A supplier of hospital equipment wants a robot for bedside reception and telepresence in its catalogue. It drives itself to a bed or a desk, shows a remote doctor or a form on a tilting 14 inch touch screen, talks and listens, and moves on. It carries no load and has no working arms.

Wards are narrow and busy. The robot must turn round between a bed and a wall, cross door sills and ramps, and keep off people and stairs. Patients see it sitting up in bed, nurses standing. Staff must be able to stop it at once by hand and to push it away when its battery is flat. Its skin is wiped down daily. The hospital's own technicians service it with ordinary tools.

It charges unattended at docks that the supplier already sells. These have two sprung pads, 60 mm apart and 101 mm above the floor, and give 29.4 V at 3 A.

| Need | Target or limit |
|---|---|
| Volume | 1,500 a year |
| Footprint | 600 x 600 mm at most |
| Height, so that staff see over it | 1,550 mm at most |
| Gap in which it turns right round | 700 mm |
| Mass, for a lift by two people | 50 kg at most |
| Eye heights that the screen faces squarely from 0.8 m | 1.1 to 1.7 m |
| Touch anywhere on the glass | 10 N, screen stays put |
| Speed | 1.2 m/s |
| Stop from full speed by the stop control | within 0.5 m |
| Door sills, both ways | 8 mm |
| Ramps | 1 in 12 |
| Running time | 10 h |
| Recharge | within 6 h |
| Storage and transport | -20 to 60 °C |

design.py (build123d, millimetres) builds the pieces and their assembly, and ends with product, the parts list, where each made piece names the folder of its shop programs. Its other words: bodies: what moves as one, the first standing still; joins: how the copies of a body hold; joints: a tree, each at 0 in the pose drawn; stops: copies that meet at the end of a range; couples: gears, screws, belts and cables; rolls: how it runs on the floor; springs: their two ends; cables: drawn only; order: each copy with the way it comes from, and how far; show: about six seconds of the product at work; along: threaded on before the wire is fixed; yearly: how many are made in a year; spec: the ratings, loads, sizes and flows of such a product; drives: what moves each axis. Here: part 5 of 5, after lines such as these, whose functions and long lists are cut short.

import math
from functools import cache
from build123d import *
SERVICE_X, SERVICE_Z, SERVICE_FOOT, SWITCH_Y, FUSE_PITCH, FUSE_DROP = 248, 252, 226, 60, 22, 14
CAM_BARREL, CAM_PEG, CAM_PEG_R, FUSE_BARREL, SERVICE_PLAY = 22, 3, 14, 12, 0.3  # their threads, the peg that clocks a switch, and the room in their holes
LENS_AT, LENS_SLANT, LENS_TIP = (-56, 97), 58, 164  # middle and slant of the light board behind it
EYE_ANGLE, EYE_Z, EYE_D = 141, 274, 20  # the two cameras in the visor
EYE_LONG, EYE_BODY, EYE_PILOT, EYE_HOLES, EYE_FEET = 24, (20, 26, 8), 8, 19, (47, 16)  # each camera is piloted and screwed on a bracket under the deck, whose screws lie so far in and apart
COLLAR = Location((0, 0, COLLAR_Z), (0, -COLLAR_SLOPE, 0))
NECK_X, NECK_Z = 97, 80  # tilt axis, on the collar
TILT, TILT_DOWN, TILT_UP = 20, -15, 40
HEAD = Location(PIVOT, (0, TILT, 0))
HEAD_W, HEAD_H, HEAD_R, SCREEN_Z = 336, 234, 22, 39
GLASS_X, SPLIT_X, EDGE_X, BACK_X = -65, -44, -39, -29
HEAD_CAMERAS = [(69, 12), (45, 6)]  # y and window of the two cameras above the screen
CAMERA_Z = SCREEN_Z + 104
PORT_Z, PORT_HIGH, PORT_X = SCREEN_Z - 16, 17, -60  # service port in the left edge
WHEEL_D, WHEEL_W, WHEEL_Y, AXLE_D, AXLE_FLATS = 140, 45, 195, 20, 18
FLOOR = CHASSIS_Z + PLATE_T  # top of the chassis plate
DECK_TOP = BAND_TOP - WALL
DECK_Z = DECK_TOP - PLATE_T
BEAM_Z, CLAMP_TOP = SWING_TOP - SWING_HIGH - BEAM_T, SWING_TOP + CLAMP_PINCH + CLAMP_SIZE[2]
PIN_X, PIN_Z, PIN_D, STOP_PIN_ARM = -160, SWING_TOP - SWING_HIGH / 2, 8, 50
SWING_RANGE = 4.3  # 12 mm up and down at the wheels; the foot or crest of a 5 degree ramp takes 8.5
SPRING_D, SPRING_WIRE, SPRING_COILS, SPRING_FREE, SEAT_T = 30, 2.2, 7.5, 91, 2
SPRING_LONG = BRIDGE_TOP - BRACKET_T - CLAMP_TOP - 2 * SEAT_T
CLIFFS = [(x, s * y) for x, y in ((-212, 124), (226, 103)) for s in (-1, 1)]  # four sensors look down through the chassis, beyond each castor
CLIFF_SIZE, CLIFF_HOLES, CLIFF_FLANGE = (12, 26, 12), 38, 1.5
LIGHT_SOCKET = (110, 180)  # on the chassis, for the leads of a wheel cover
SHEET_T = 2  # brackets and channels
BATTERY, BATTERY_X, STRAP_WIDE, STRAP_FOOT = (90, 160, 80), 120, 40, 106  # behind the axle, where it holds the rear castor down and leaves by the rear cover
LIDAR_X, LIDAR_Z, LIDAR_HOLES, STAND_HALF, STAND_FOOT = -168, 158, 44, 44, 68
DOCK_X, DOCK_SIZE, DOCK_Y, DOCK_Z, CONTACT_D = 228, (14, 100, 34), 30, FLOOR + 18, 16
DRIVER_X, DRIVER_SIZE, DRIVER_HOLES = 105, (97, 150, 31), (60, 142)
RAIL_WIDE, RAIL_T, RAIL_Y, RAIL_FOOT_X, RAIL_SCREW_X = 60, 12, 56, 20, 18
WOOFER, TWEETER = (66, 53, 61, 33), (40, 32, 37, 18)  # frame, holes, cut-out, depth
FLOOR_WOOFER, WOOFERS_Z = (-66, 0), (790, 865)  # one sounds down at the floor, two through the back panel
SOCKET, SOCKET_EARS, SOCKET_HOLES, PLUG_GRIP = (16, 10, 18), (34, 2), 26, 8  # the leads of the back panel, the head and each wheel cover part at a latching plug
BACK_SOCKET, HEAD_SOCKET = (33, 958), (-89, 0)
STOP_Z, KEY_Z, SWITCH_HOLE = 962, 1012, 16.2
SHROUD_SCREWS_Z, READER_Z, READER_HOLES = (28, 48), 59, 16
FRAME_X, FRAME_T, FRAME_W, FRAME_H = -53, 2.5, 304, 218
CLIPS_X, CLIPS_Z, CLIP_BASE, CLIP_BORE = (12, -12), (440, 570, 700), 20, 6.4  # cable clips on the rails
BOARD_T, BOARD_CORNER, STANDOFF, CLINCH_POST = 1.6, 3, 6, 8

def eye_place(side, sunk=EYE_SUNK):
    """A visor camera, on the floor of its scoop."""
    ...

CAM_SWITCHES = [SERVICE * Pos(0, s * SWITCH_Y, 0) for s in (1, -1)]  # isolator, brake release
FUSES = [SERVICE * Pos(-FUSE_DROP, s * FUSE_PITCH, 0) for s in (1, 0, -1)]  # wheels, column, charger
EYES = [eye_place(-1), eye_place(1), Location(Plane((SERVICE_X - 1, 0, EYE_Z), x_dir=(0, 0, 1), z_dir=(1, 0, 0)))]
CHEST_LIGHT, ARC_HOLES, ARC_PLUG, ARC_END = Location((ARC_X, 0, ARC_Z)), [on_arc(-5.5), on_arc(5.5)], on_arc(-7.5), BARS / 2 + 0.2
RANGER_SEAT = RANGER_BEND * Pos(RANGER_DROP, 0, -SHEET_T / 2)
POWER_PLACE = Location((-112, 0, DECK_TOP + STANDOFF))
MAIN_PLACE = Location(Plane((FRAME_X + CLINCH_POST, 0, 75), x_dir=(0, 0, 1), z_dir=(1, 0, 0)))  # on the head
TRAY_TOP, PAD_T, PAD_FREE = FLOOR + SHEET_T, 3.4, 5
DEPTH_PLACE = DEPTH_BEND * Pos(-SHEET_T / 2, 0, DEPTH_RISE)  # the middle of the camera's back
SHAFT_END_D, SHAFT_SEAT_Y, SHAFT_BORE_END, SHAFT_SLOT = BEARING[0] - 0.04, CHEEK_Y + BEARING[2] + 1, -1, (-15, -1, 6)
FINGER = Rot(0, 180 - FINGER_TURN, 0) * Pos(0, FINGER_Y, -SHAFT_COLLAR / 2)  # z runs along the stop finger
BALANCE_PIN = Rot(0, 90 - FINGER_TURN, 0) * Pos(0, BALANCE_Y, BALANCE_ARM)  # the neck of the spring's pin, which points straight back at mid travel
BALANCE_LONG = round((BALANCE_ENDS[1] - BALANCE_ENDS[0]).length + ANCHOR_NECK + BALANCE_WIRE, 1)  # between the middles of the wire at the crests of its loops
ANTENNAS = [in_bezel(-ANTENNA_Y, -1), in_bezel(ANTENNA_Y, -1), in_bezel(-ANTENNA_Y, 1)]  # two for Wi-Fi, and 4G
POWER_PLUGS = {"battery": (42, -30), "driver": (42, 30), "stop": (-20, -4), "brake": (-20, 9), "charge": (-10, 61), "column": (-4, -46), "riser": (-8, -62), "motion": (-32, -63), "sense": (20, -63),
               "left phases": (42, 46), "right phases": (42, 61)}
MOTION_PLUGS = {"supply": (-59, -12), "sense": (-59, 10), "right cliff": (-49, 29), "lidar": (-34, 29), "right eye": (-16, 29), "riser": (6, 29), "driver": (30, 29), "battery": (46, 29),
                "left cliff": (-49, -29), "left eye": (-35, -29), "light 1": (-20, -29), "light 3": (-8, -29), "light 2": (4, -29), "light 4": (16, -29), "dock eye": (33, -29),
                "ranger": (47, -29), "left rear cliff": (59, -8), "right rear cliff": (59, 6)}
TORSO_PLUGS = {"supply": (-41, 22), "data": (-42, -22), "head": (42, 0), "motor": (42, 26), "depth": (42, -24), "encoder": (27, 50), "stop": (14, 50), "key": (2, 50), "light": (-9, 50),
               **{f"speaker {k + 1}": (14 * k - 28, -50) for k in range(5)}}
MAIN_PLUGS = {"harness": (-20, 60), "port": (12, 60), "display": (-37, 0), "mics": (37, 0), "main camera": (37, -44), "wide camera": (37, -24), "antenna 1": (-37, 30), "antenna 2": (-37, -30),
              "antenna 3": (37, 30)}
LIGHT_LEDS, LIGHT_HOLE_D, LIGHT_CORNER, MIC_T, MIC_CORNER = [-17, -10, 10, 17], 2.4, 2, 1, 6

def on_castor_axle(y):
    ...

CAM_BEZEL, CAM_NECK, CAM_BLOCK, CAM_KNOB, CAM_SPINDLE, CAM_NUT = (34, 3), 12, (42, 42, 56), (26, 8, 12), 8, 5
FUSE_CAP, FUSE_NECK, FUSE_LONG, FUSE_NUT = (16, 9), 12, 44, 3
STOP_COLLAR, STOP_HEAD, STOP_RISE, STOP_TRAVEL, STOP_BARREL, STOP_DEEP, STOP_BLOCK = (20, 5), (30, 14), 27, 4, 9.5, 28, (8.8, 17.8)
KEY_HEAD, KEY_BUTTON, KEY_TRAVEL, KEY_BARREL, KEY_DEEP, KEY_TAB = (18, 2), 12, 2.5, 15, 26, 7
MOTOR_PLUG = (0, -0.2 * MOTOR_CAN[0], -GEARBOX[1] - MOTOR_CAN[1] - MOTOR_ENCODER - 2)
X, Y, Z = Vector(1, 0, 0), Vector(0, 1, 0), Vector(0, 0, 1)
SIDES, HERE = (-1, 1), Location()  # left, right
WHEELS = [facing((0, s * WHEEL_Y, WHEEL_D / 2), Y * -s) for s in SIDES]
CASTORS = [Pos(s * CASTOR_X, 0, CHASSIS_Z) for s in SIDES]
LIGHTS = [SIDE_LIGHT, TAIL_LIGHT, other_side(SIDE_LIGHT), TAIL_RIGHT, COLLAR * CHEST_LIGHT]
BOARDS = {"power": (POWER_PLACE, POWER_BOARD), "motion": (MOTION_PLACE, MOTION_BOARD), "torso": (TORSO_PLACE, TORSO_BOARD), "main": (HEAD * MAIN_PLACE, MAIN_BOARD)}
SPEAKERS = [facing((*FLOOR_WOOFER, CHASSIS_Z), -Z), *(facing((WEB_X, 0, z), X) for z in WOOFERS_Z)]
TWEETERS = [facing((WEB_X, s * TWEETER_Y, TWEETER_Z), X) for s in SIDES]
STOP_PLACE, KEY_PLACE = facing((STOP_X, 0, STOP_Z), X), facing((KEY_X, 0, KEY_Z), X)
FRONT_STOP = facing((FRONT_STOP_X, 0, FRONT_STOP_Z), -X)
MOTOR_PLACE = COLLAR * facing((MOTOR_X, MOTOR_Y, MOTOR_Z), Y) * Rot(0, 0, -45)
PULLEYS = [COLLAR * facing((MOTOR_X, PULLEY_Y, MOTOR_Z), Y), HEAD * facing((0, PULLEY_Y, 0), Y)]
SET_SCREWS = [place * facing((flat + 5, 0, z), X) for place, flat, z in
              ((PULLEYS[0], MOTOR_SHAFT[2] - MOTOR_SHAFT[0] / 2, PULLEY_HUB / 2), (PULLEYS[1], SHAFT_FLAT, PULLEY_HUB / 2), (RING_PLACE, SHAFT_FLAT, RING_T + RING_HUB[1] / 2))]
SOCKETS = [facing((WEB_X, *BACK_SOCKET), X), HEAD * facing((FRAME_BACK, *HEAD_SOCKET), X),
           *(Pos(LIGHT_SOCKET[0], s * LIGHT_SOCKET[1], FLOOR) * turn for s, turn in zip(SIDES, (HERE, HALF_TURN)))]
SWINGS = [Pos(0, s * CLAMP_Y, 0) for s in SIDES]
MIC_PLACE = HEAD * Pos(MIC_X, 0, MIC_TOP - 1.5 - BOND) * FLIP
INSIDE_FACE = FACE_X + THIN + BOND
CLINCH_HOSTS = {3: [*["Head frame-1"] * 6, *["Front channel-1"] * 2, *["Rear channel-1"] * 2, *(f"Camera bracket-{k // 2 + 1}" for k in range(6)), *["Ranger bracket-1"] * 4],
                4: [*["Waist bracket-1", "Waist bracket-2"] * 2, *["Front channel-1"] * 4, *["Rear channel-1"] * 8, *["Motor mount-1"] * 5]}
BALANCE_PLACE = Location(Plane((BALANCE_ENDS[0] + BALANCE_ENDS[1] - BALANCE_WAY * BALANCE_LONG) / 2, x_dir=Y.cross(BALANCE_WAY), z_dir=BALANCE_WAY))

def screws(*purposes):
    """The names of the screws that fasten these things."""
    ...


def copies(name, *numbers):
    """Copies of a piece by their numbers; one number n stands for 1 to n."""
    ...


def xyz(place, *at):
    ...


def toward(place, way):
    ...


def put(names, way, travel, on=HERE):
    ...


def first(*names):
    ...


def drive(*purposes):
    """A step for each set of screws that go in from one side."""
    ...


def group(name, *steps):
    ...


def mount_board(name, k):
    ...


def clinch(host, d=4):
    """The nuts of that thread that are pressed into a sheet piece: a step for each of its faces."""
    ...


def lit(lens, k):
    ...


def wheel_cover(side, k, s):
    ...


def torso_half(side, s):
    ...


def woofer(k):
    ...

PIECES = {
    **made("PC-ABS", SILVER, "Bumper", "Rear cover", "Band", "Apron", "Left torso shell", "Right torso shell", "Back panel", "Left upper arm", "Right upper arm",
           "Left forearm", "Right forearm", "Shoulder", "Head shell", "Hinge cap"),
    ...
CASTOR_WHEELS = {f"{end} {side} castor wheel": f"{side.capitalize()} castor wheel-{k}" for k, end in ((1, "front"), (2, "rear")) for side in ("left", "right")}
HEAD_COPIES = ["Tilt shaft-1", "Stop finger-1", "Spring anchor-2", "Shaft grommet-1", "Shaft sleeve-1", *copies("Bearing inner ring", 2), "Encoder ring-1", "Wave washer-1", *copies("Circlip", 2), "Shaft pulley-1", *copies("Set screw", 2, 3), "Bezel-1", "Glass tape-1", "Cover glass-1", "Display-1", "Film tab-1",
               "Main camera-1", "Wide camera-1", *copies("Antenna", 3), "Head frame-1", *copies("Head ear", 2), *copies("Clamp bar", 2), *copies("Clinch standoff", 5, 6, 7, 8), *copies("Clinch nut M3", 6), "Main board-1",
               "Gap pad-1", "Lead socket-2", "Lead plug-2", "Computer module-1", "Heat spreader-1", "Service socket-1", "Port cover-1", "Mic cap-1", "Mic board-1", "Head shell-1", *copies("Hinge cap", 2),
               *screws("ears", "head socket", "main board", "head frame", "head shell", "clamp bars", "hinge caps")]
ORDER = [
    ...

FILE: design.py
    group("rear channel", first("Rear channel-1"), *clinch("Rear channel-1"), *clinch("Rear channel-1", 3), put("Lead socket-1", X, 10), *drive("back socket"),
          *woofer(2), *woofer(3), put(copies("Tweeter", 2), X, 25), put(copies("Tweeter nut", 8), -X, 20), *drive("tweeters")),
    put("@front channel", -X, 40), put("@rear channel", X, 40), *drive("channels"),
    group("tilt axis", first("Tilt shaft-1"), put("Stop finger-1", Z, 30, HEAD * FINGER), put("Spring anchor-2", Z, 30, HEAD * BALANCE_PIN), put("Shaft grommet-1", X, 10, HEAD), put("Shaft sleeve-1", -Y, 70),
          put(["Bearing inner ring-1", "Bearing outer ring-1"], -Y, 65), put(["Bearing inner ring-2", "Bearing outer ring-2"], Y, 65),
          put("Neck cheek-1", -Y, 65), put("Neck cheek-2", Y, 65), put(copies("Stop pin", 2), Y, 25), put("Spring anchor-1", Y, 30),
          put("Balance spring-1", X, 20, COLLAR)),  # hooked on with the shaft at its upper stop, where it is shortest
    group("motor plate", first("Motor plate-1"), put(["Tilt gearbox-1", "Tilt motor-1", "Motor shaft-1"], -Y, 30), *drive("motor")),
    group("motor", first("Motor mount-1"), *clinch("Motor mount-1"), put("@motor plate", X, 40, COLLAR), put(copies("Slide washer", 3), Y, 5), *drive("slide")),
    group("light guide", *lit("Light guide-1", 5)), group("light panel", first("Light panel-1"), put("@light guide", -Z, 20, COLLAR)),
    group("neck", first("Yoke-1"), put("@tilt axis", Z, 10, COLLAR), *drive("cheeks"),
          put("Friction washer-1", -Y, 55), put("Wave washer-1", -Y, 55), put("Encoder ring-1", -Y, 55), put("Circlip-1", -Y, 35), put("Set screw-3", Z, 8, SET_SCREWS[2]),
          put("Encoder reader-1", -Y, 25), *drive("reader"),
          put("@motor", -Z, 20, COLLAR), *drive("mount"),
          put("Motor pulley-1", Y, 25), put("Set screw-1", X, 8, PULLEYS[0]), put("Circlip-2", Y, 55), put("Shaft pulley-1", Y, 55), put("Set screw-2", X, 10, PULLEYS[1]),
          {"put": ["Tilt belt-1"], "in_place": "threaded"},  # slipped over both pulleys with the motor slid right in, then tensioned by sliding it out
          {"put": ["Shoulder-1"], "path": [toward(COLLAR, Z * 10), toward(COLLAR, X * 250)]}, put("@light panel", Z, 35, COLLAR), *drive("shoulder")),
    put("@neck", Z, 70, COLLAR), *drive("yoke"),
    group("dish", first("Dish-1"), put("Dish seal-1", -Z, 30, COLLAR)), {"put": ["@dish"], "path": [toward(COLLAR, Z * 30), toward(COLLAR, X * -160)]},
    *[{"put": screws("dish")[k::2], "path": [toward(COLLAR, Z * -20), [0, s * 150, 0]]} for k, s in enumerate(SIDES)],
    put("Left neck shroud-1", -Y, 85), put("Right neck shroud-1", Y, 85), *drive("shrouds"),
    *torso_half("Left", -1), *torso_half("Right", 1), *drive("torso"),
    group("chest", first("Chest panel-1"), put("Sensor window-1", -X, 30), put(["Stop body-2", "Stop head-2"], -X, 45), put("Stop nut-2", X, 35), put("Stop contacts-2", X, 10)),
    put("@chest", -X, 60), *drive("chest"),
    group("back", first("Back panel-1"), put(["Stop body-1", "Stop head-1"], X, 45), put(["Key body-1", "Key button-1"], X, 40), put(["Stop nut-1", "Key nut-1"], -X, 35),
          put("Stop contacts-1", -X, 10)), put("Lead plug-1", X, 12), put("@back", X, 70), *drive("back"),
    group("head frame", first("Head frame-1"), *clinch("Head frame-1", 3), put(copies("Head ear", 2), X, 10, HEAD), *drive("ears"), put("Service socket-1", X, 10, HEAD),
          put("Lead socket-2", X, 10, HEAD), *drive("head socket"), put("Gap pad-1", X, 10, HEAD), *mount_board("main", 3),
          put("Computer module-1", X, 10, HEAD), put("Heat spreader-1", X, 10, HEAD)),
    group("microphones", first("Mic cap-1"), put("Mic board-1", -Z, 15, HEAD)),
    group("head", first("Bezel-1"), put("Glass tape-1", -X, 12, HEAD), put(["Cover glass-1", "Display-1"], -X, 12, HEAD), put("Film tab-1", -X, 5, HEAD), put(["Main camera-1", "Wide camera-1"], X, 25, HEAD),
          *[put(f"Antenna-{k}", Z, 10, HEAD * place) for k, place in enumerate(ANTENNAS, 1)],
          put("@head frame", X, 20, HEAD), *drive("head frame"), put("Port cover-1", -Y, 8), put("@microphones", Z, 15, HEAD), put("Head shell-1", X, 60, HEAD), *drive("head shell")),
    put("@head", -X, 40, HEAD), put(copies("Clamp bar", 2), X, 10, HEAD), *drive("clamp bars"), put("Lead plug-2", X, 12, HEAD), put(copies("Hinge cap", 2), X, 60, HEAD), *drive("hinge caps"),
    group("bumper", first("Bumper-1"), put("Chin-1", X, 60), put(copies("Short post", 4), -Z, 160), put("Slot liner-1", Z, 10), *drive("bumper")), put("@bumper", -X, 260), *drive("bumper feet"),
    group("rear cover", first("Rear cover-1"), put("Rear window-1", -X, 20)), put("@rear cover", X, 80), *drive("rear cover"),
    *wheel_cover("Left", 1, -1), *wheel_cover("Right", 3, 1), *drive("wheel cover feet"),
]


def cable(d, finish, *corners, on="base", then=None, onto="head"):
    """A cable along straight runs, bent to a good three diameters at each corner. From corner `then` on it lies on the body `onto`."""
    points, through = [Vector(c) for c in corners], []
    ways = [(b - a).normalized() for a, b in zip(points, points[1:])]
    for k, point in enumerate(points):
        before, after = ways[max(k - 1, 0)], ways[min(k, len(ways) - 1)]
        back = 3.2 * d * math.tan(math.radians(before.get_angle(after)) / 2)
        for at, way in [(point - before * back, before), (point + after * back, after)] if back > 0.1 else [(point, after)]:
            through.append([onto if then and k >= then else on, [round(v, 2) for v in at], [round(v, 4) for v in way]])
    return {"d": d, "finish": finish, "through": through}


def spots(place, *points):
    return [xyz(place, *p) for p in points]

def plug(board, name, out):
    """The last run of a cable: from `out` above a board down into its plug."""
    at = {"power": POWER_PLUGS, "motion": MOTION_PLUGS, "torso": TORSO_PLUGS}[board][name]
    return spots(BOARDS[board][0], (*at, BOARD_T + out), (*at, BOARD_T))


def pole(name, du, out):
    """The same, into one pole of a plug of the power board."""
    u, v = POWER_PLUGS[name]
    return spots(POWER_PLACE, (u + du, v, BOARD_T + out), (u + du, v, BOARD_T))


def lead(board, name, out):
    return plug(board, name, out)[::-1]


def head_plug(name, du, dv):
    """The last run into a side-entry plug of the main board, from (du, dv) beside it."""
    u, v = MAIN_PLUGS[name]
    return spots(HEAD * MAIN_PLACE, (u + du, v + dv, BOARD_T + 2), (u, v, BOARD_T + 2))


def socket_lead(k, u, out):
    """From the side of a lead socket, u along it."""
    return spots(SOCKETS[k], (u, SOCKET[1] / 2, SOCKET[2] / 2), (u, SOCKET[1] / 2 + out, SOCKET[2] / 2))


def plug_end(k, u, out):
    return spots(SOCKETS[k], (u, 0, SOCKET[2] + PLUG_GRIP + out), (u, 0, SOCKET[2] + PLUG_GRIP))


def panel_lead(finish, u, *corners):
    """From a switch of the back panel, in a loop inside the rear channel, and back to its plug."""
    end = plug_end(0, u, 10)
    return cable(3, finish, *corners, (56, 13, 982 + u), (84, 13, end[0][2]), (end[0][0], 13, end[0][2]), *end)


def light_lead(k, *corners, at=(0, 0)):
    return cable(2.5, JACKET, *spots(LIGHTS[k - 1], (*at, -BOARD_T), (*at, -17)), *corners)


def cover_lead(k, u, *corners):
    """From a light of a wheel cover, in a hanging loop behind the wheel, to that cover's plug. The corners are those on the right."""
    s, x, y = SIDES[k > 2], LIGHT_SOCKET[0] + 32 + 2 * u, LIGHT_SOCKET[1]
    loop = [(x, y + 12, 168), (x, y + 12, 94), (x, y - 14, 94), (x, y - 14, 150 + 2 * u)]
    return light_lead(k, *((a, s * b, c) for a, b, c in (*corners, *loop)), *plug_end(2 + (k > 2), -s * u, 41 + 2 * u))


def switch_end(k, x, y, z):
    """The last run into a terminal on a cam switch's block, from the side (x, y) and z along the block."""
    half, along_block = CAM_BLOCK[0] / 2, -CAM_NECK - z
    return spots(CAM_SWITCHES[k], (x * (half + 24), y * (half + 24), along_block), (x * half, y * half, along_block))


def fuse_tip(k, out):
    return spots(FUSES[k], (0, 0, -FUSE_LONG), (0, 0, -FUSE_LONG - out))


def fuse_side(k, z):
    return spots(FUSES[k], (FUSE_DROP - CAM_BLOCK[0] / 2 - 24, 0, -CAM_NECK - z), (1 - FUSE_BARREL / 2, 0, -CAM_NECK - z))


def front_stop(u, v, out):
    """From a contact of the front stop button, inward."""
    return spots(FRONT_STOP, (u, v, -STOP_DEEP - 3), (u, v, -STOP_DEEP - 3 - out))


def speaker_lead(k, place, deep, *corners):
    return cable(3, JACKET, *spots(place, (0, 0, -deep), (0, 0, -deep - 22)), *corners, *plug("torso", f"speaker {k}", 14))


JACKET, RED, GREY, FLEX = "black rubber", "red plastic", "grey plastic", "#b8722c plastic"
RISER_Y, ABOVE, UNDER = RAIL_Y - RAIL_T / 2 - 5, DECK_TOP + 50, DECK_Z - 22  # where cables run up the rails, and above and under the deck
DRIVER_FACE, DRIVER_Z = DRIVER_X - DRIVER_SIZE[0] / 2, DECK_TOP + 22
OUTLET_X, OUTLET_Z = BATTERY_X + BATTERY[0] / 2 + 6, TRAY_TOP + 53
SHAFT_ENTRY, HEAD_RUN = SHAFT_SLOT[1] - 3, FRAME_X + CLINCH_POST + BOARD_T + 2

# Supply rails
#   25.2 V, 30 A: battery, through the isolator (three poles side by side in each lead) and panel fuse F1, 30 A, to the power board; charged at 29.4 V, 3 A from the dock contacts
#     through panel fuse F2, 5 A, and a blocking diode, which keeps the contacts dead.
#   Column, 7.5 A: panel fuse F3, by the power riser to the main switch Q1 of the torso board. The power key closes it, the controller holds it; the riser's third wire brings it back to the base.
#   Wheel drive, 24 A peak: relay K1, 30 A. One rail, ARMED, feeds its coil, the wheel driver's enable input, the brake relays and the precharge (22 ohm, behind a 0.2 A PTC fuse).
#     The first contacts of the two stop buttons, in series, break that rail, and so does the motion board, also when it resets or the driver's bus fails to rise. The enable input then drops at once,
#     K1 opens within 25 ms, and the brake relays close after 45 to 85 ms. At a start the brakes lift first: a delay keeps K1 and the enable input off for 45 ms at least.
#   Tilt bridge, 1.5 A: from the main switch through the second contacts of the two stop buttons, in series.
#   12 V, 5 A: converter U6 of the torso board; the amplifiers alone, limited to 7.4 W a woofer and 2.7 W a tweeter: 2.6 A, and 5.2 A at a crest.
#   12 V, 1.1 A: converter U12 of the torso board; by the head harness the display and the 3.8 V converter of the computer module.
#   5 V, 3 A, twice: U1 of the power board for the base, U7 of the torso board for the torso; logic (each board has its own 3.3 V), lidar, cameras, sensors, encoders and lights.
# Drivers and inputs
#   Hub motors, 4 A rated and 12 A peak each, with their Hall sensors and encoders: wheel driver, which takes its orders over CAN from the motion board. They brake electrically.
#     Stopped, off or with a flat battery, the break contacts of K2 and K3 short their phases: from 1.2 m/s the robot stands within 0.42 m, and on a 5 degree ramp it creeps at
#     0.1 m/s; it parks on level floors. The shorting leads run through the brake release, which frees the wheels by hand, without power. The motion board can free them too.
#     The two wires of the stop loop run through the release's last two poles: while it stands at free, ARMED is dead and the robot cannot drive.
#   Tilt motor, 1 A rated, with its encoder: DRV8870 of the torso board, which reads its current. The bridge is wired to limit at 1.5 A upward, and at 0.5 A when the head bows
#     toward the dish: under 25 N at its edge. The encoder on the tilt shaft and the power key: inputs of the torso board.
#   Lidar, floor ranger, four cliff sensors, three base cameras, four base lights, the battery's gauge, and the power board's sense lead (bus, stop, dock): motion board.
#     It allows 1.2 m/s only while the ranger finds the floor ahead; otherwise, and backward, 0.25 m/s, from which the cliff sensors stop the robot in 26 mm.
#     It turns the robot on the spot where needed, to take each door sill forward.
#   Depth camera, five speakers and the chest light: torso board. There is no fan.
#   Display, two cameras, microphones, antennas and service socket: main board.
CABLES = [
    *[cable(4, finish, (OUTLET_X, y, OUTLET_Z), (OUTLET_X + out, y, OUTLET_Z), (OUTLET_X + out, y, 170), *switch_end(0, -1, 0, z)) for finish, y, out, z in ((RED, -21, 34, 32), (JACKET, -28, 24, 40))],
    *[cable(d, RED, *switch_end(0, -1, 0, z)[::-1], *fuse_side(k, z)) for k, d, z in ((0, 4, 22), (1, 3, 12))],
    cable(4, RED, *fuse_tip(0, 30), (10, -21, 238), (10, -21, ABOVE), *pole("battery", -3.6, 42)),
    cable(4, JACKET, *switch_end(0, 0, 1, 38)[::-1], (150, -105, 238), (2, -17, 238), (2, -17, ABOVE - 8), *pole("battery", 3.6, 34)),
    cable(3, RED, *fuse_tip(1, 30), (-8, -20, 230), (-8, -20, ABOVE + 8), *plug("power", "column", 50)),
    cable(3, GREY, (OUTLET_X, -38, OUTLET_Z), (OUTLET_X + 12, -38, OUTLET_Z), (OUTLET_X + 12, -38, 220), (7, -33, 220), (7, -33, DRIVER_Z + 14), (46, -40, DRIVER_Z + 14), *plug("motion", "battery", 28)),
    cable(6, RED, *lead("power", "driver", 42), (-15, 5, ABOVE), (20, 5, DRIVER_Z), (DRIVER_FACE, 5, DRIVER_Z)),
    *[cable(6, JACKET, (DRIVER_FACE, s * 33, DRIVER_Z + 2), (-2, s * 33, DRIVER_Z + 2), (-2, s * 33, UNDER - 20), (34, s * 86, UNDER - 40), (0, s * 100, 170),
            (0, s * 100, WHEEL_D / 2), (0, s * (WHEEL_Y - 12), WHEEL_D / 2), then=5, onto="drive frame") for s in SIDES],
    *[cable(4, "blue plastic", (DRIVER_FACE, 56, DRIVER_Z - 12 + k), (DRIVER_FACE - 16, 56, DRIVER_Z - 12 + k), (DRIVER_FACE - 16, 105, DRIVER_Z - 12 + k), (160 + k, 105, DRIVER_Z - 12 + k),
            (160 + k, 105, 276 + k), (196 + 2 * k, 105, 276 + k - 2), *switch_end(1, 0, -1, 20 - 2 * k)) for k in (0, 5)],
    *[cable(4, "blue plastic", *lead("power", f"{side} phases", 26 + k), (-60, 122, DECK_TOP + 33.6 + k), (160 + k, 122, DECK_TOP + 33.6 + k), (160 + k, 122, SERVICE_Z - 6 + k),
            *switch_end(1, 0, -1, 40 - 2 * k)) for side, k in (("left", 0), ("right", 5))],
    *[cable(3, finish, (DOCK_X - 9, s * (DOCK_Y + 4), DOCK_Z), (DOCK_X - 9, s * 72, DOCK_Z), (178, s * 72, DOCK_Z), (178, s * 112, DOCK_Z), (178, s * 112, 207), *rest)
      for s, finish, rest in ((-1, JACKET, [(6, 17, 212), (6, 17, ABOVE + 12), *pole("charge", -2.5, 56)]), (1, RED, fuse_side(2, 22)))],
    cable(3, RED, *fuse_tip(2, 30), (6, 21, 238), (6, 21, ABOVE + 12), *pole("charge", 2.5, 56)),
    cable(3, "yellow plastic", *lead("power", "brake", 28), (-25, -9, ABOVE - 14), (20, -9, DRIVER_Z), (DRIVER_FACE, -9, DRIVER_Z)),
    cable(4, JACKET, *lead("power", "motion", 28), *plug("motion", "supply", 28)),
    cable(3, GREY, *lead("power", "sense", 20), *plug("motion", "sense", 20)),
    *[cable(2.5, GREY, (x, y, FLOOR + CLIFF_FLANGE), (x, y, 112), (-120, y + 8 * s, 112), (-120, y + 8 * s, UNDER), *[(-120, -118, UNDER)] * (s > 0), (-120, -125 + 7 * s, ABOVE - 18),
            *plug("motion", f"{side} cliff", 24.4)) for (x, y), s, side in zip(CLIFFS, SIDES, ("left", "right"))],
    *[cable(2.5, GREY, (x, y, FLOOR + CLIFF_FLANGE), (x, y, 97), (x, s * 122, 97), (186, s * 122, 97), (186, s * 122, 224), *[(154, 100, 224), (154, -136, 224)] * (s > 0),
            (170 - 16 * s, -129 - 7 * s, ABOVE - 18 + 2 * s), *plug("motion", f"{side} rear cliff", 24.4 + 2 * s)) for (x, y), s, side in zip(CLIFFS[2:], SIDES, ("left", "right"))],
    cable(2.5, GREY, *spots(RANGER_SEAT, (0, 0, 0), (0, 0, 9)), (-134, 0, UNDER), (-134, -140, UNDER), (-134, -140, ABOVE - 12), *plug("motion", "ranger", 30.4)),
    cable(3, GREY, *lead("motion", "driver", 16), (40, -60, DRIVER_Z), (DRIVER_FACE, -60, DRIVER_Z)),
    cable(4, GREY, (LIDAR_X + 28, 0, LIDAR_Z + 8), (-124, 0, LIDAR_Z + 8), (-124, -100, LIDAR_Z + 8), (-124, -100, ABOVE - 4), *plug("motion", "lidar", 38)),
    *[cable(3, GREY, *spots(eye_place(s), (0, 0, -EYE_LONG - SHEET_T), (0, 0, -72)), (-152, s * 104, ABOVE + 6 + 4 * s), *plug("motion", f"{side} eye", 48 + 4 * s)) for s, side in zip(SIDES, ("left", "right"))],
    cable(3, GREY, *spots(EYES[2], (0, 0, -EYE_LONG - SHEET_T), (0, 0, -77)), (170, -114, EYE_Z), (170, -114, ABOVE - 6), *plug("motion", "dock eye", 36)),
    *[cover_lead(k, -2, (LENS_AT[0], 228, 150), (-40, 222, 168), (84, 222, 168), (104, 194, 168)) for k in (1, 3)],
    *[cover_lead(k, 2) for k in (2, 4)],
    *[cable(2.5, JACKET, *(start := socket_lead(2 + (k > 2), u, 12)), (*start[1][:2], UNDER - 8 + 4 * k), (x, -186, UNDER - 8 + 4 * k), (x, -186, ABOVE - 20), *plug("motion", f"light {k}", 22))
      for k, u, x in ((1, -2, -10), (2, 2, 14), (3, 2, 2), (4, -2, 26))],
    # up the column
    cable(6, RED, *lead("power", "riser", 70), (-60, -36, 385), (CLIPS_X[0], -RISER_Y, 400), (CLIPS_X[0], -RISER_Y, 735), (-22, -20, 765), *plug("torso", "supply", 38)),
    cable(5, GREY, *lead("motion", "riser", 50), (42, -72, 372), (42, 20, 385), (CLIPS_X[0], RISER_Y, 400), (CLIPS_X[0], RISER_Y, 735), (-22, 20, 765), *plug("torso", "data", 38)),
    cable(3, "yellow plastic", *front_stop(-2.5, -4.4, 12), (-8, -10, 890), (-8, 0, 790), (CLIPS_X[1], -RISER_Y, 735), (CLIPS_X[1], -RISER_Y, 415), (-4, 13, 366), (-4, 13, 251), *switch_end(1, 0, 1, 53)),
    cable(3, "yellow plastic", *switch_end(1, 0, 1, 48)[::-1], (160, 0, 260), (1, 13, 260), (1, 13, ABOVE + 34), *plug("power", "stop", 76)),
    cable(3, "yellow plastic", *front_stop(2.5, -4.4, 12), (-26, -14, 898), *plug("torso", "stop", 24)),
    # both stop loops reach the front button first, and run on to the back one with some slack
    cable(3, "yellow plastic", *socket_lead(0, -4, 10), (20, 18, 954), (-50, 34, 954), (-50, 34, 893.5), *front_stop(-2.5, 4.4, 19)[::-1]),
    cable(3, "yellow plastic", *socket_lead(0, 0, 10), (16, 18, 958), (-56, 38, 958), (-56, 38, 898.5), *front_stop(2.5, 4.4, 13)[::-1]),
    cable(3, JACKET, *socket_lead(0, 4, 10), (-14, 18, 962), (-30, -40, 900), *plug("torso", "key", 20)),
    *[panel_lead("yellow plastic", u, *spots(STOP_PLACE, (u + 2, v, -STOP_DEEP - 3)), (16, -v, STOP_Z + u + 2), (16, 13, 982 + u)) for u, v in ((-4, 4.4), (0, -4.4))],
    panel_lead(JACKET, 4, *spots(KEY_PLACE, (0, 0, -KEY_DEEP - 4)), (80, 0, KEY_Z), (80, 0, 990), (50, -12, 990), (10, -12, 990), (10, 13, 990)),
    cable(4, JACKET, *spots(MOTOR_PLACE, MOTOR_PLUG, (*MOTOR_PLUG[:2], MOTOR_PLUG[2] - 14)), (50, -100, 1048), (42, -24, 1030), (-38, -24, 975), *plug("torso", "motor", 22)),
    cable(2.5, GREY, *spots(COLLAR, (NECK_X + 10, -33, READER_Z - 4.5), (NECK_X + 10, -33, -14), (70, -33, -14), (36, -7, -14), (36, -7, -60)), (40, -36, 1015), (-44, -40, 970), *plug("torso", "encoder", 16)),
    cable(4, GREY, *spots(DEPTH_PLACE, (0, 0, 0), (19, 0, 0)), (-44, 6, 1015), (-38, 22, 950), *plug("torso", "depth", 22)),
    light_lead(5, (-48, -46, 1014), (-16, -34, 990), (-20, -40, 850), *plug("torso", "light", 22), at=ARC_PLUG),
    speaker_lead(1, SPEAKERS[0], WOOFER[3], (*FLOOR_WOOFER, 150), (-9, 24, UNDER - 10), (-9, 24, 370), (CLIPS_X[1], RISER_Y, 410), (CLIPS_X[1], RISER_Y, 740)),
    speaker_lead(2, SPEAKERS[1], WOOFER[3]), speaker_lead(3, SPEAKERS[2], WOOFER[3]), speaker_lead(4, TWEETERS[0], TWEETER[3], (0, 20, 905)), speaker_lead(5, TWEETERS[1], TWEETER[3], (0, 40, 905)),
    # through the neck, with a slack bow, and along the hollow tilt shaft to the plug under the left hinge cap; its contacts go into their housing once it is threaded
    cable(4, JACKET, *lead("torso", "head", 22), (-38, 2, 960), *spots(COLLAR, (20, 4, -60), (24, 4, -13), (NECK_X + 16, SHAFT_ENTRY, -13), (NECK_X + 19, SHAFT_ENTRY, 50)),
          *spots(HEAD, (24, SHAFT_ENTRY, 0), (0, SHAFT_ENTRY, 0), (0, HEAD_SOCKET[0], 0)), plug_end(1, 0, 0)[1], then=7),
    cable(4, JACKET, *socket_lead(1, 0, 18), *head_plug("harness", 0, 52), on="head"),
    cable(0.4, FLEX, *spots(HEAD, (GLASS_X + 6, 0, -20), (-57, 0, -20), (-57, 0, 0)), *head_plug("display", -22, 0), on="head"),
    *[cable(0.4, FLEX, *spots(HEAD, (INSIDE_FACE + 6, y, CAMERA_Z), (HEAD_RUN, y, CAMERA_Z)), *head_plug(name, 12, 0), on="head") for (y, d), name in zip(HEAD_CAMERAS, ("main camera", "wide camera"))],
    cable(0.4, FLEX, *spots(MIC_PLACE, (0, 0, MIC_T), (0.5, 0, 18)), *head_plug("mics", 18, 0), on="head"),
    cable(2, GREY, *spots(HEAD, (-48, -138, PORT_Z), (-48, -106, PORT_Z)), *head_plug("port", 0, 44), on="head"),
    *[cable(1.2, JACKET, *spots(HEAD * place, (0, 0, 0.6), (0, 0, 10)), *head_plug(f"antenna {k}", du, 0), on="head") for k, place, du in zip((1, 2, 3), ANTENNAS, (-70, -70, 16))],
]

product = {
    "name": "Bedside reception and telepresence robot",
    "yearly": 1500,
    "pieces": PIECES,
    "bodies": {
        "base": ["Chassis-1"],
        "left wheel": ["Hub wheel-1"], "right wheel": ["Hub wheel-2"],
        "drive frame": ["Cross beam-1", *copies("Swing arm", 2), *copies("Arm bush", 4), *copies("Hub stator", 2), *copies("Axle clamp", 2), *copies("Spring seat", 1, 3), *screws("axles")],
        "front castor": ["Castor hood-1"], "rear castor": ["Castor hood-2"],
        **{body: [name] for body, name in CASTOR_WHEELS.items()},
        "head": HEAD_COPIES,
        "tilt rotor": ["Motor shaft-1", "Motor pulley-1", "Set screw-1"],
        "stop button": ["Stop head-1"], "front stop button": ["Stop head-2"], "power key": ["Key button-1"], "isolator": ["Switch knob-1"], "brake release": ["Switch knob-2"],
    },
    "joins": [
        *[[f"Arm bush-{k + 1}", f"Swing arm-{k // 2 + 1}", "press"] for k in range(4)],
        *[[f"Riser bush-{k}", "Deck-1", "snap"] for k in (1, 2)],
        *[[f"Cable clip-{k + 1}", f"Rail-{k // 6 + 1}", "glue"] for k in range(12)],
        *[[f"Clinch nut M{d}-{k + 1}", host, "press"] for d, hosts in CLINCH_HOSTS.items() for k, host in enumerate(hosts)],
        *[[f"Lead plug-{k}", f"Lead socket-{k}", "snap"] for k in (1, 2, 3, 4)],
        ["Apron seal-1", "Apron-1", "glue"], ["Dish seal-1", "Dish-1", "glue"], ["Gap pad-1", "Head frame-1", "glue"],
        *[[f"Clinch standoff-{k + 1}", ("Front channel-1", "Head frame-1")[k // 4], "press"] for k in range(8)],
        ["Battery pad-1", "Battery strap-1", "glue"], ["Chin-1", "Bumper-1", "glue"], ["Sensor window-1", "Chest panel-1", "glue"], ["Light guide-1", "Light panel-1", "glue"],
        *[[f"{side} {lens} lens-1", f"{side} wheel cover-1", "glue"] for side in ("Left", "Right") for lens in ("side", "tail")],
        *[[f"{side} arm inset-1", f"{side} torso shell-1", "glue"] for side in ("Left", "Right")],
        ["Rear window-1", "Rear cover-1", "glue"],
        *[[f"Bearing outer ring-{k}", f"Neck cheek-{k}", "press"] for k in (1, 2)],
        *[[f"Bearing inner ring-{k}", "Tilt shaft-1", "press"] for k in (1, 2)],
        *[[f"Stop pin-{k}", "Neck cheek-2", "press"] for k in (1, 2)],
        ["Stop finger-1", "Tilt shaft-1", "press"], ["Spring anchor-1", "Neck cheek-2", "press"], ["Spring anchor-2", "Tilt shaft-1", "press"],
        *[[name, "Tilt shaft-1", "press"] for name in ("Shaft grommet-1", "Shaft sleeve-1")], *[[name, "Tilt shaft-1", "snap"] for name in copies("Circlip", 2)],
        *[[name, "Bezel-1", "glue"] for name in ("Glass tape-1", "Main camera-1", "Wide camera-1", *copies("Antenna", 3), "Mic cap-1")],
        ["Cover glass-1", "Glass tape-1", "glue"], ["Film tab-1", "Cover glass-1", "glue"], ["Mic board-1", "Mic cap-1", "glue"], ["Service socket-1", "Head frame-1", "glue"], ["Port cover-1", "Bezel-1", "press"],
        ["Computer module-1", "Main board-1", "solder"], ["Heat spreader-1", "Computer module-1", "glue"],
    ],
    "joints": [
        {"name": "suspension", "type": "hinge", "on": "base", "moves": "drive frame", "at": [PIN_X, 0, PIN_Z], "axis": [0, -1, 0], "range": [-SWING_RANGE, SWING_RANGE]},
        *[{"name": f"{side} wheel", "type": "hinge", "on": "drive frame", "moves": f"{side} wheel", "at": xyz(place), "axis": [0, -1, 0]} for side, place in zip(("left", "right"), WHEELS)],
        {"name": "tilt", "type": "hinge", "on": "base", "moves": "head", "at": xyz(HEAD), "axis": [0, 1, 0], "range": [TILT_DOWN - TILT, TILT_UP - TILT]},
        {"name": "tilt rotor", "type": "hinge", "on": "base", "moves": "tilt rotor", "at": xyz(MOTOR_PLACE), "axis": [0, 1, 0]},
        {"name": "front swivel", "type": "hinge", "on": "base", "moves": "front castor", "at": xyz(CASTORS[0]), "axis": [0, 0, 1]},
        {"name": "rear swivel", "type": "hinge", "on": "base", "moves": "rear castor", "at": xyz(CASTORS[1]), "axis": [0, 0, 1]},
        *[{"name": body, "type": "hinge", "on": ("front castor", "rear castor")[k // 2], "moves": body, "at": xyz(CASTORS[k // 2] * on_castor_axle(0)), "axis": [0, -1, 0]}
          for k, body in enumerate(CASTOR_WHEELS)],
        {"name": "stop button", "type": "slide", "on": "base", "moves": "stop button", "at": xyz(STOP_PLACE), "axis": [-1, 0, 0], "range": [0, STOP_TRAVEL]},
        {"name": "front stop button", "type": "slide", "on": "base", "moves": "front stop button", "at": xyz(FRONT_STOP), "axis": [1, 0, 0], "range": [0, STOP_TRAVEL]},
        {"name": "power key", "type": "slide", "on": "base", "moves": "power key", "at": xyz(KEY_PLACE), "axis": [-1, 0, 0], "range": [0, KEY_TRAVEL]},
        *[{"name": name, "type": "hinge", "on": "base", "moves": name, "at": xyz(place), "axis": toward(place, Z), "range": [0, 90]} for name, place in zip(("isolator", "brake release"), CAM_SWITCHES)],
    ],
    "stops": [{"joint": "suspension", "at": -SWING_RANGE, "between": ["Swing arm-1", "Swing pin-2"]}, {"joint": "suspension", "at": SWING_RANGE, "between": copies("Spring seat", 2)}],
    "couples": [{"follows": "tilt rotor", "drive": "tilt", "between": ["Motor pulley-1", "Shaft pulley-1"], "belt": "Tilt belt-1"}],
    "springs": [*[{"copy": f"Wheel spring-{k}", "from": ["drive frame", xyz(place, 0, 0, CLAMP_TOP + SEAT_T)], "to": ["base", xyz(place, 0, 0, CLAMP_TOP + SEAT_T + SPRING_LONG)]} for k, place in enumerate(SWINGS, 1)],
                {"copy": "Balance spring-1", "from": ["base", xyz(BALANCE_PLACE)], "to": ["head", xyz(BALANCE_PLACE, 0, 0, BALANCE_LONG)]}],
    "drives": [
        *[{"joint": f"{side} wheel", "by": [f"Hub stator-{k}", f"Hub wheel-{k}"], "rated": 4, "peak": 12, "speed": 982, "brake": False} for k, side in ((1, "left"), (2, "right"))],  # 1.2 m/s
        {"joint": "tilt", "by": ["Tilt gearbox-1", "Motor shaft-1"], "rated": 2.8, "peak": 4, "speed": 60, "brake": False},  # 1.5 N m through the 2 to 1 belt
    ],
    "rolls": {"along": [-1, 0, 0], "wheels": [["left wheel", "Hub wheel-1"], ["right wheel", "Hub wheel-2"], *map(list, CASTOR_WHEELS.items())]},
    "cables": CABLES,
    "order": ORDER,
    "show": [{"move": {"roll": 450}, "seconds": 1.8}, {"light": True, "seconds": 0.4}, {"move": {"tilt": TILT_DOWN - TILT}, "seconds": 1}, {"move": {"tilt": TILT_UP - TILT}, "seconds": 1.2},
             {"move": {"tilt": 0, "roll": 0}, "seconds": 1.8}],
    "spec": {
        "grams": 33000,
        "size": [535, 525, 1370], "volts": 25.2, "watts": 28, "run_hours": 10,
        "loads": [{"on": "Display-1", "newtons": 10, "way": toward(HEAD, X), "at": xyz(HEAD, GLASS_X, 0, SCREEN_Z + 60)}],  # a touch on the screen
    },
}
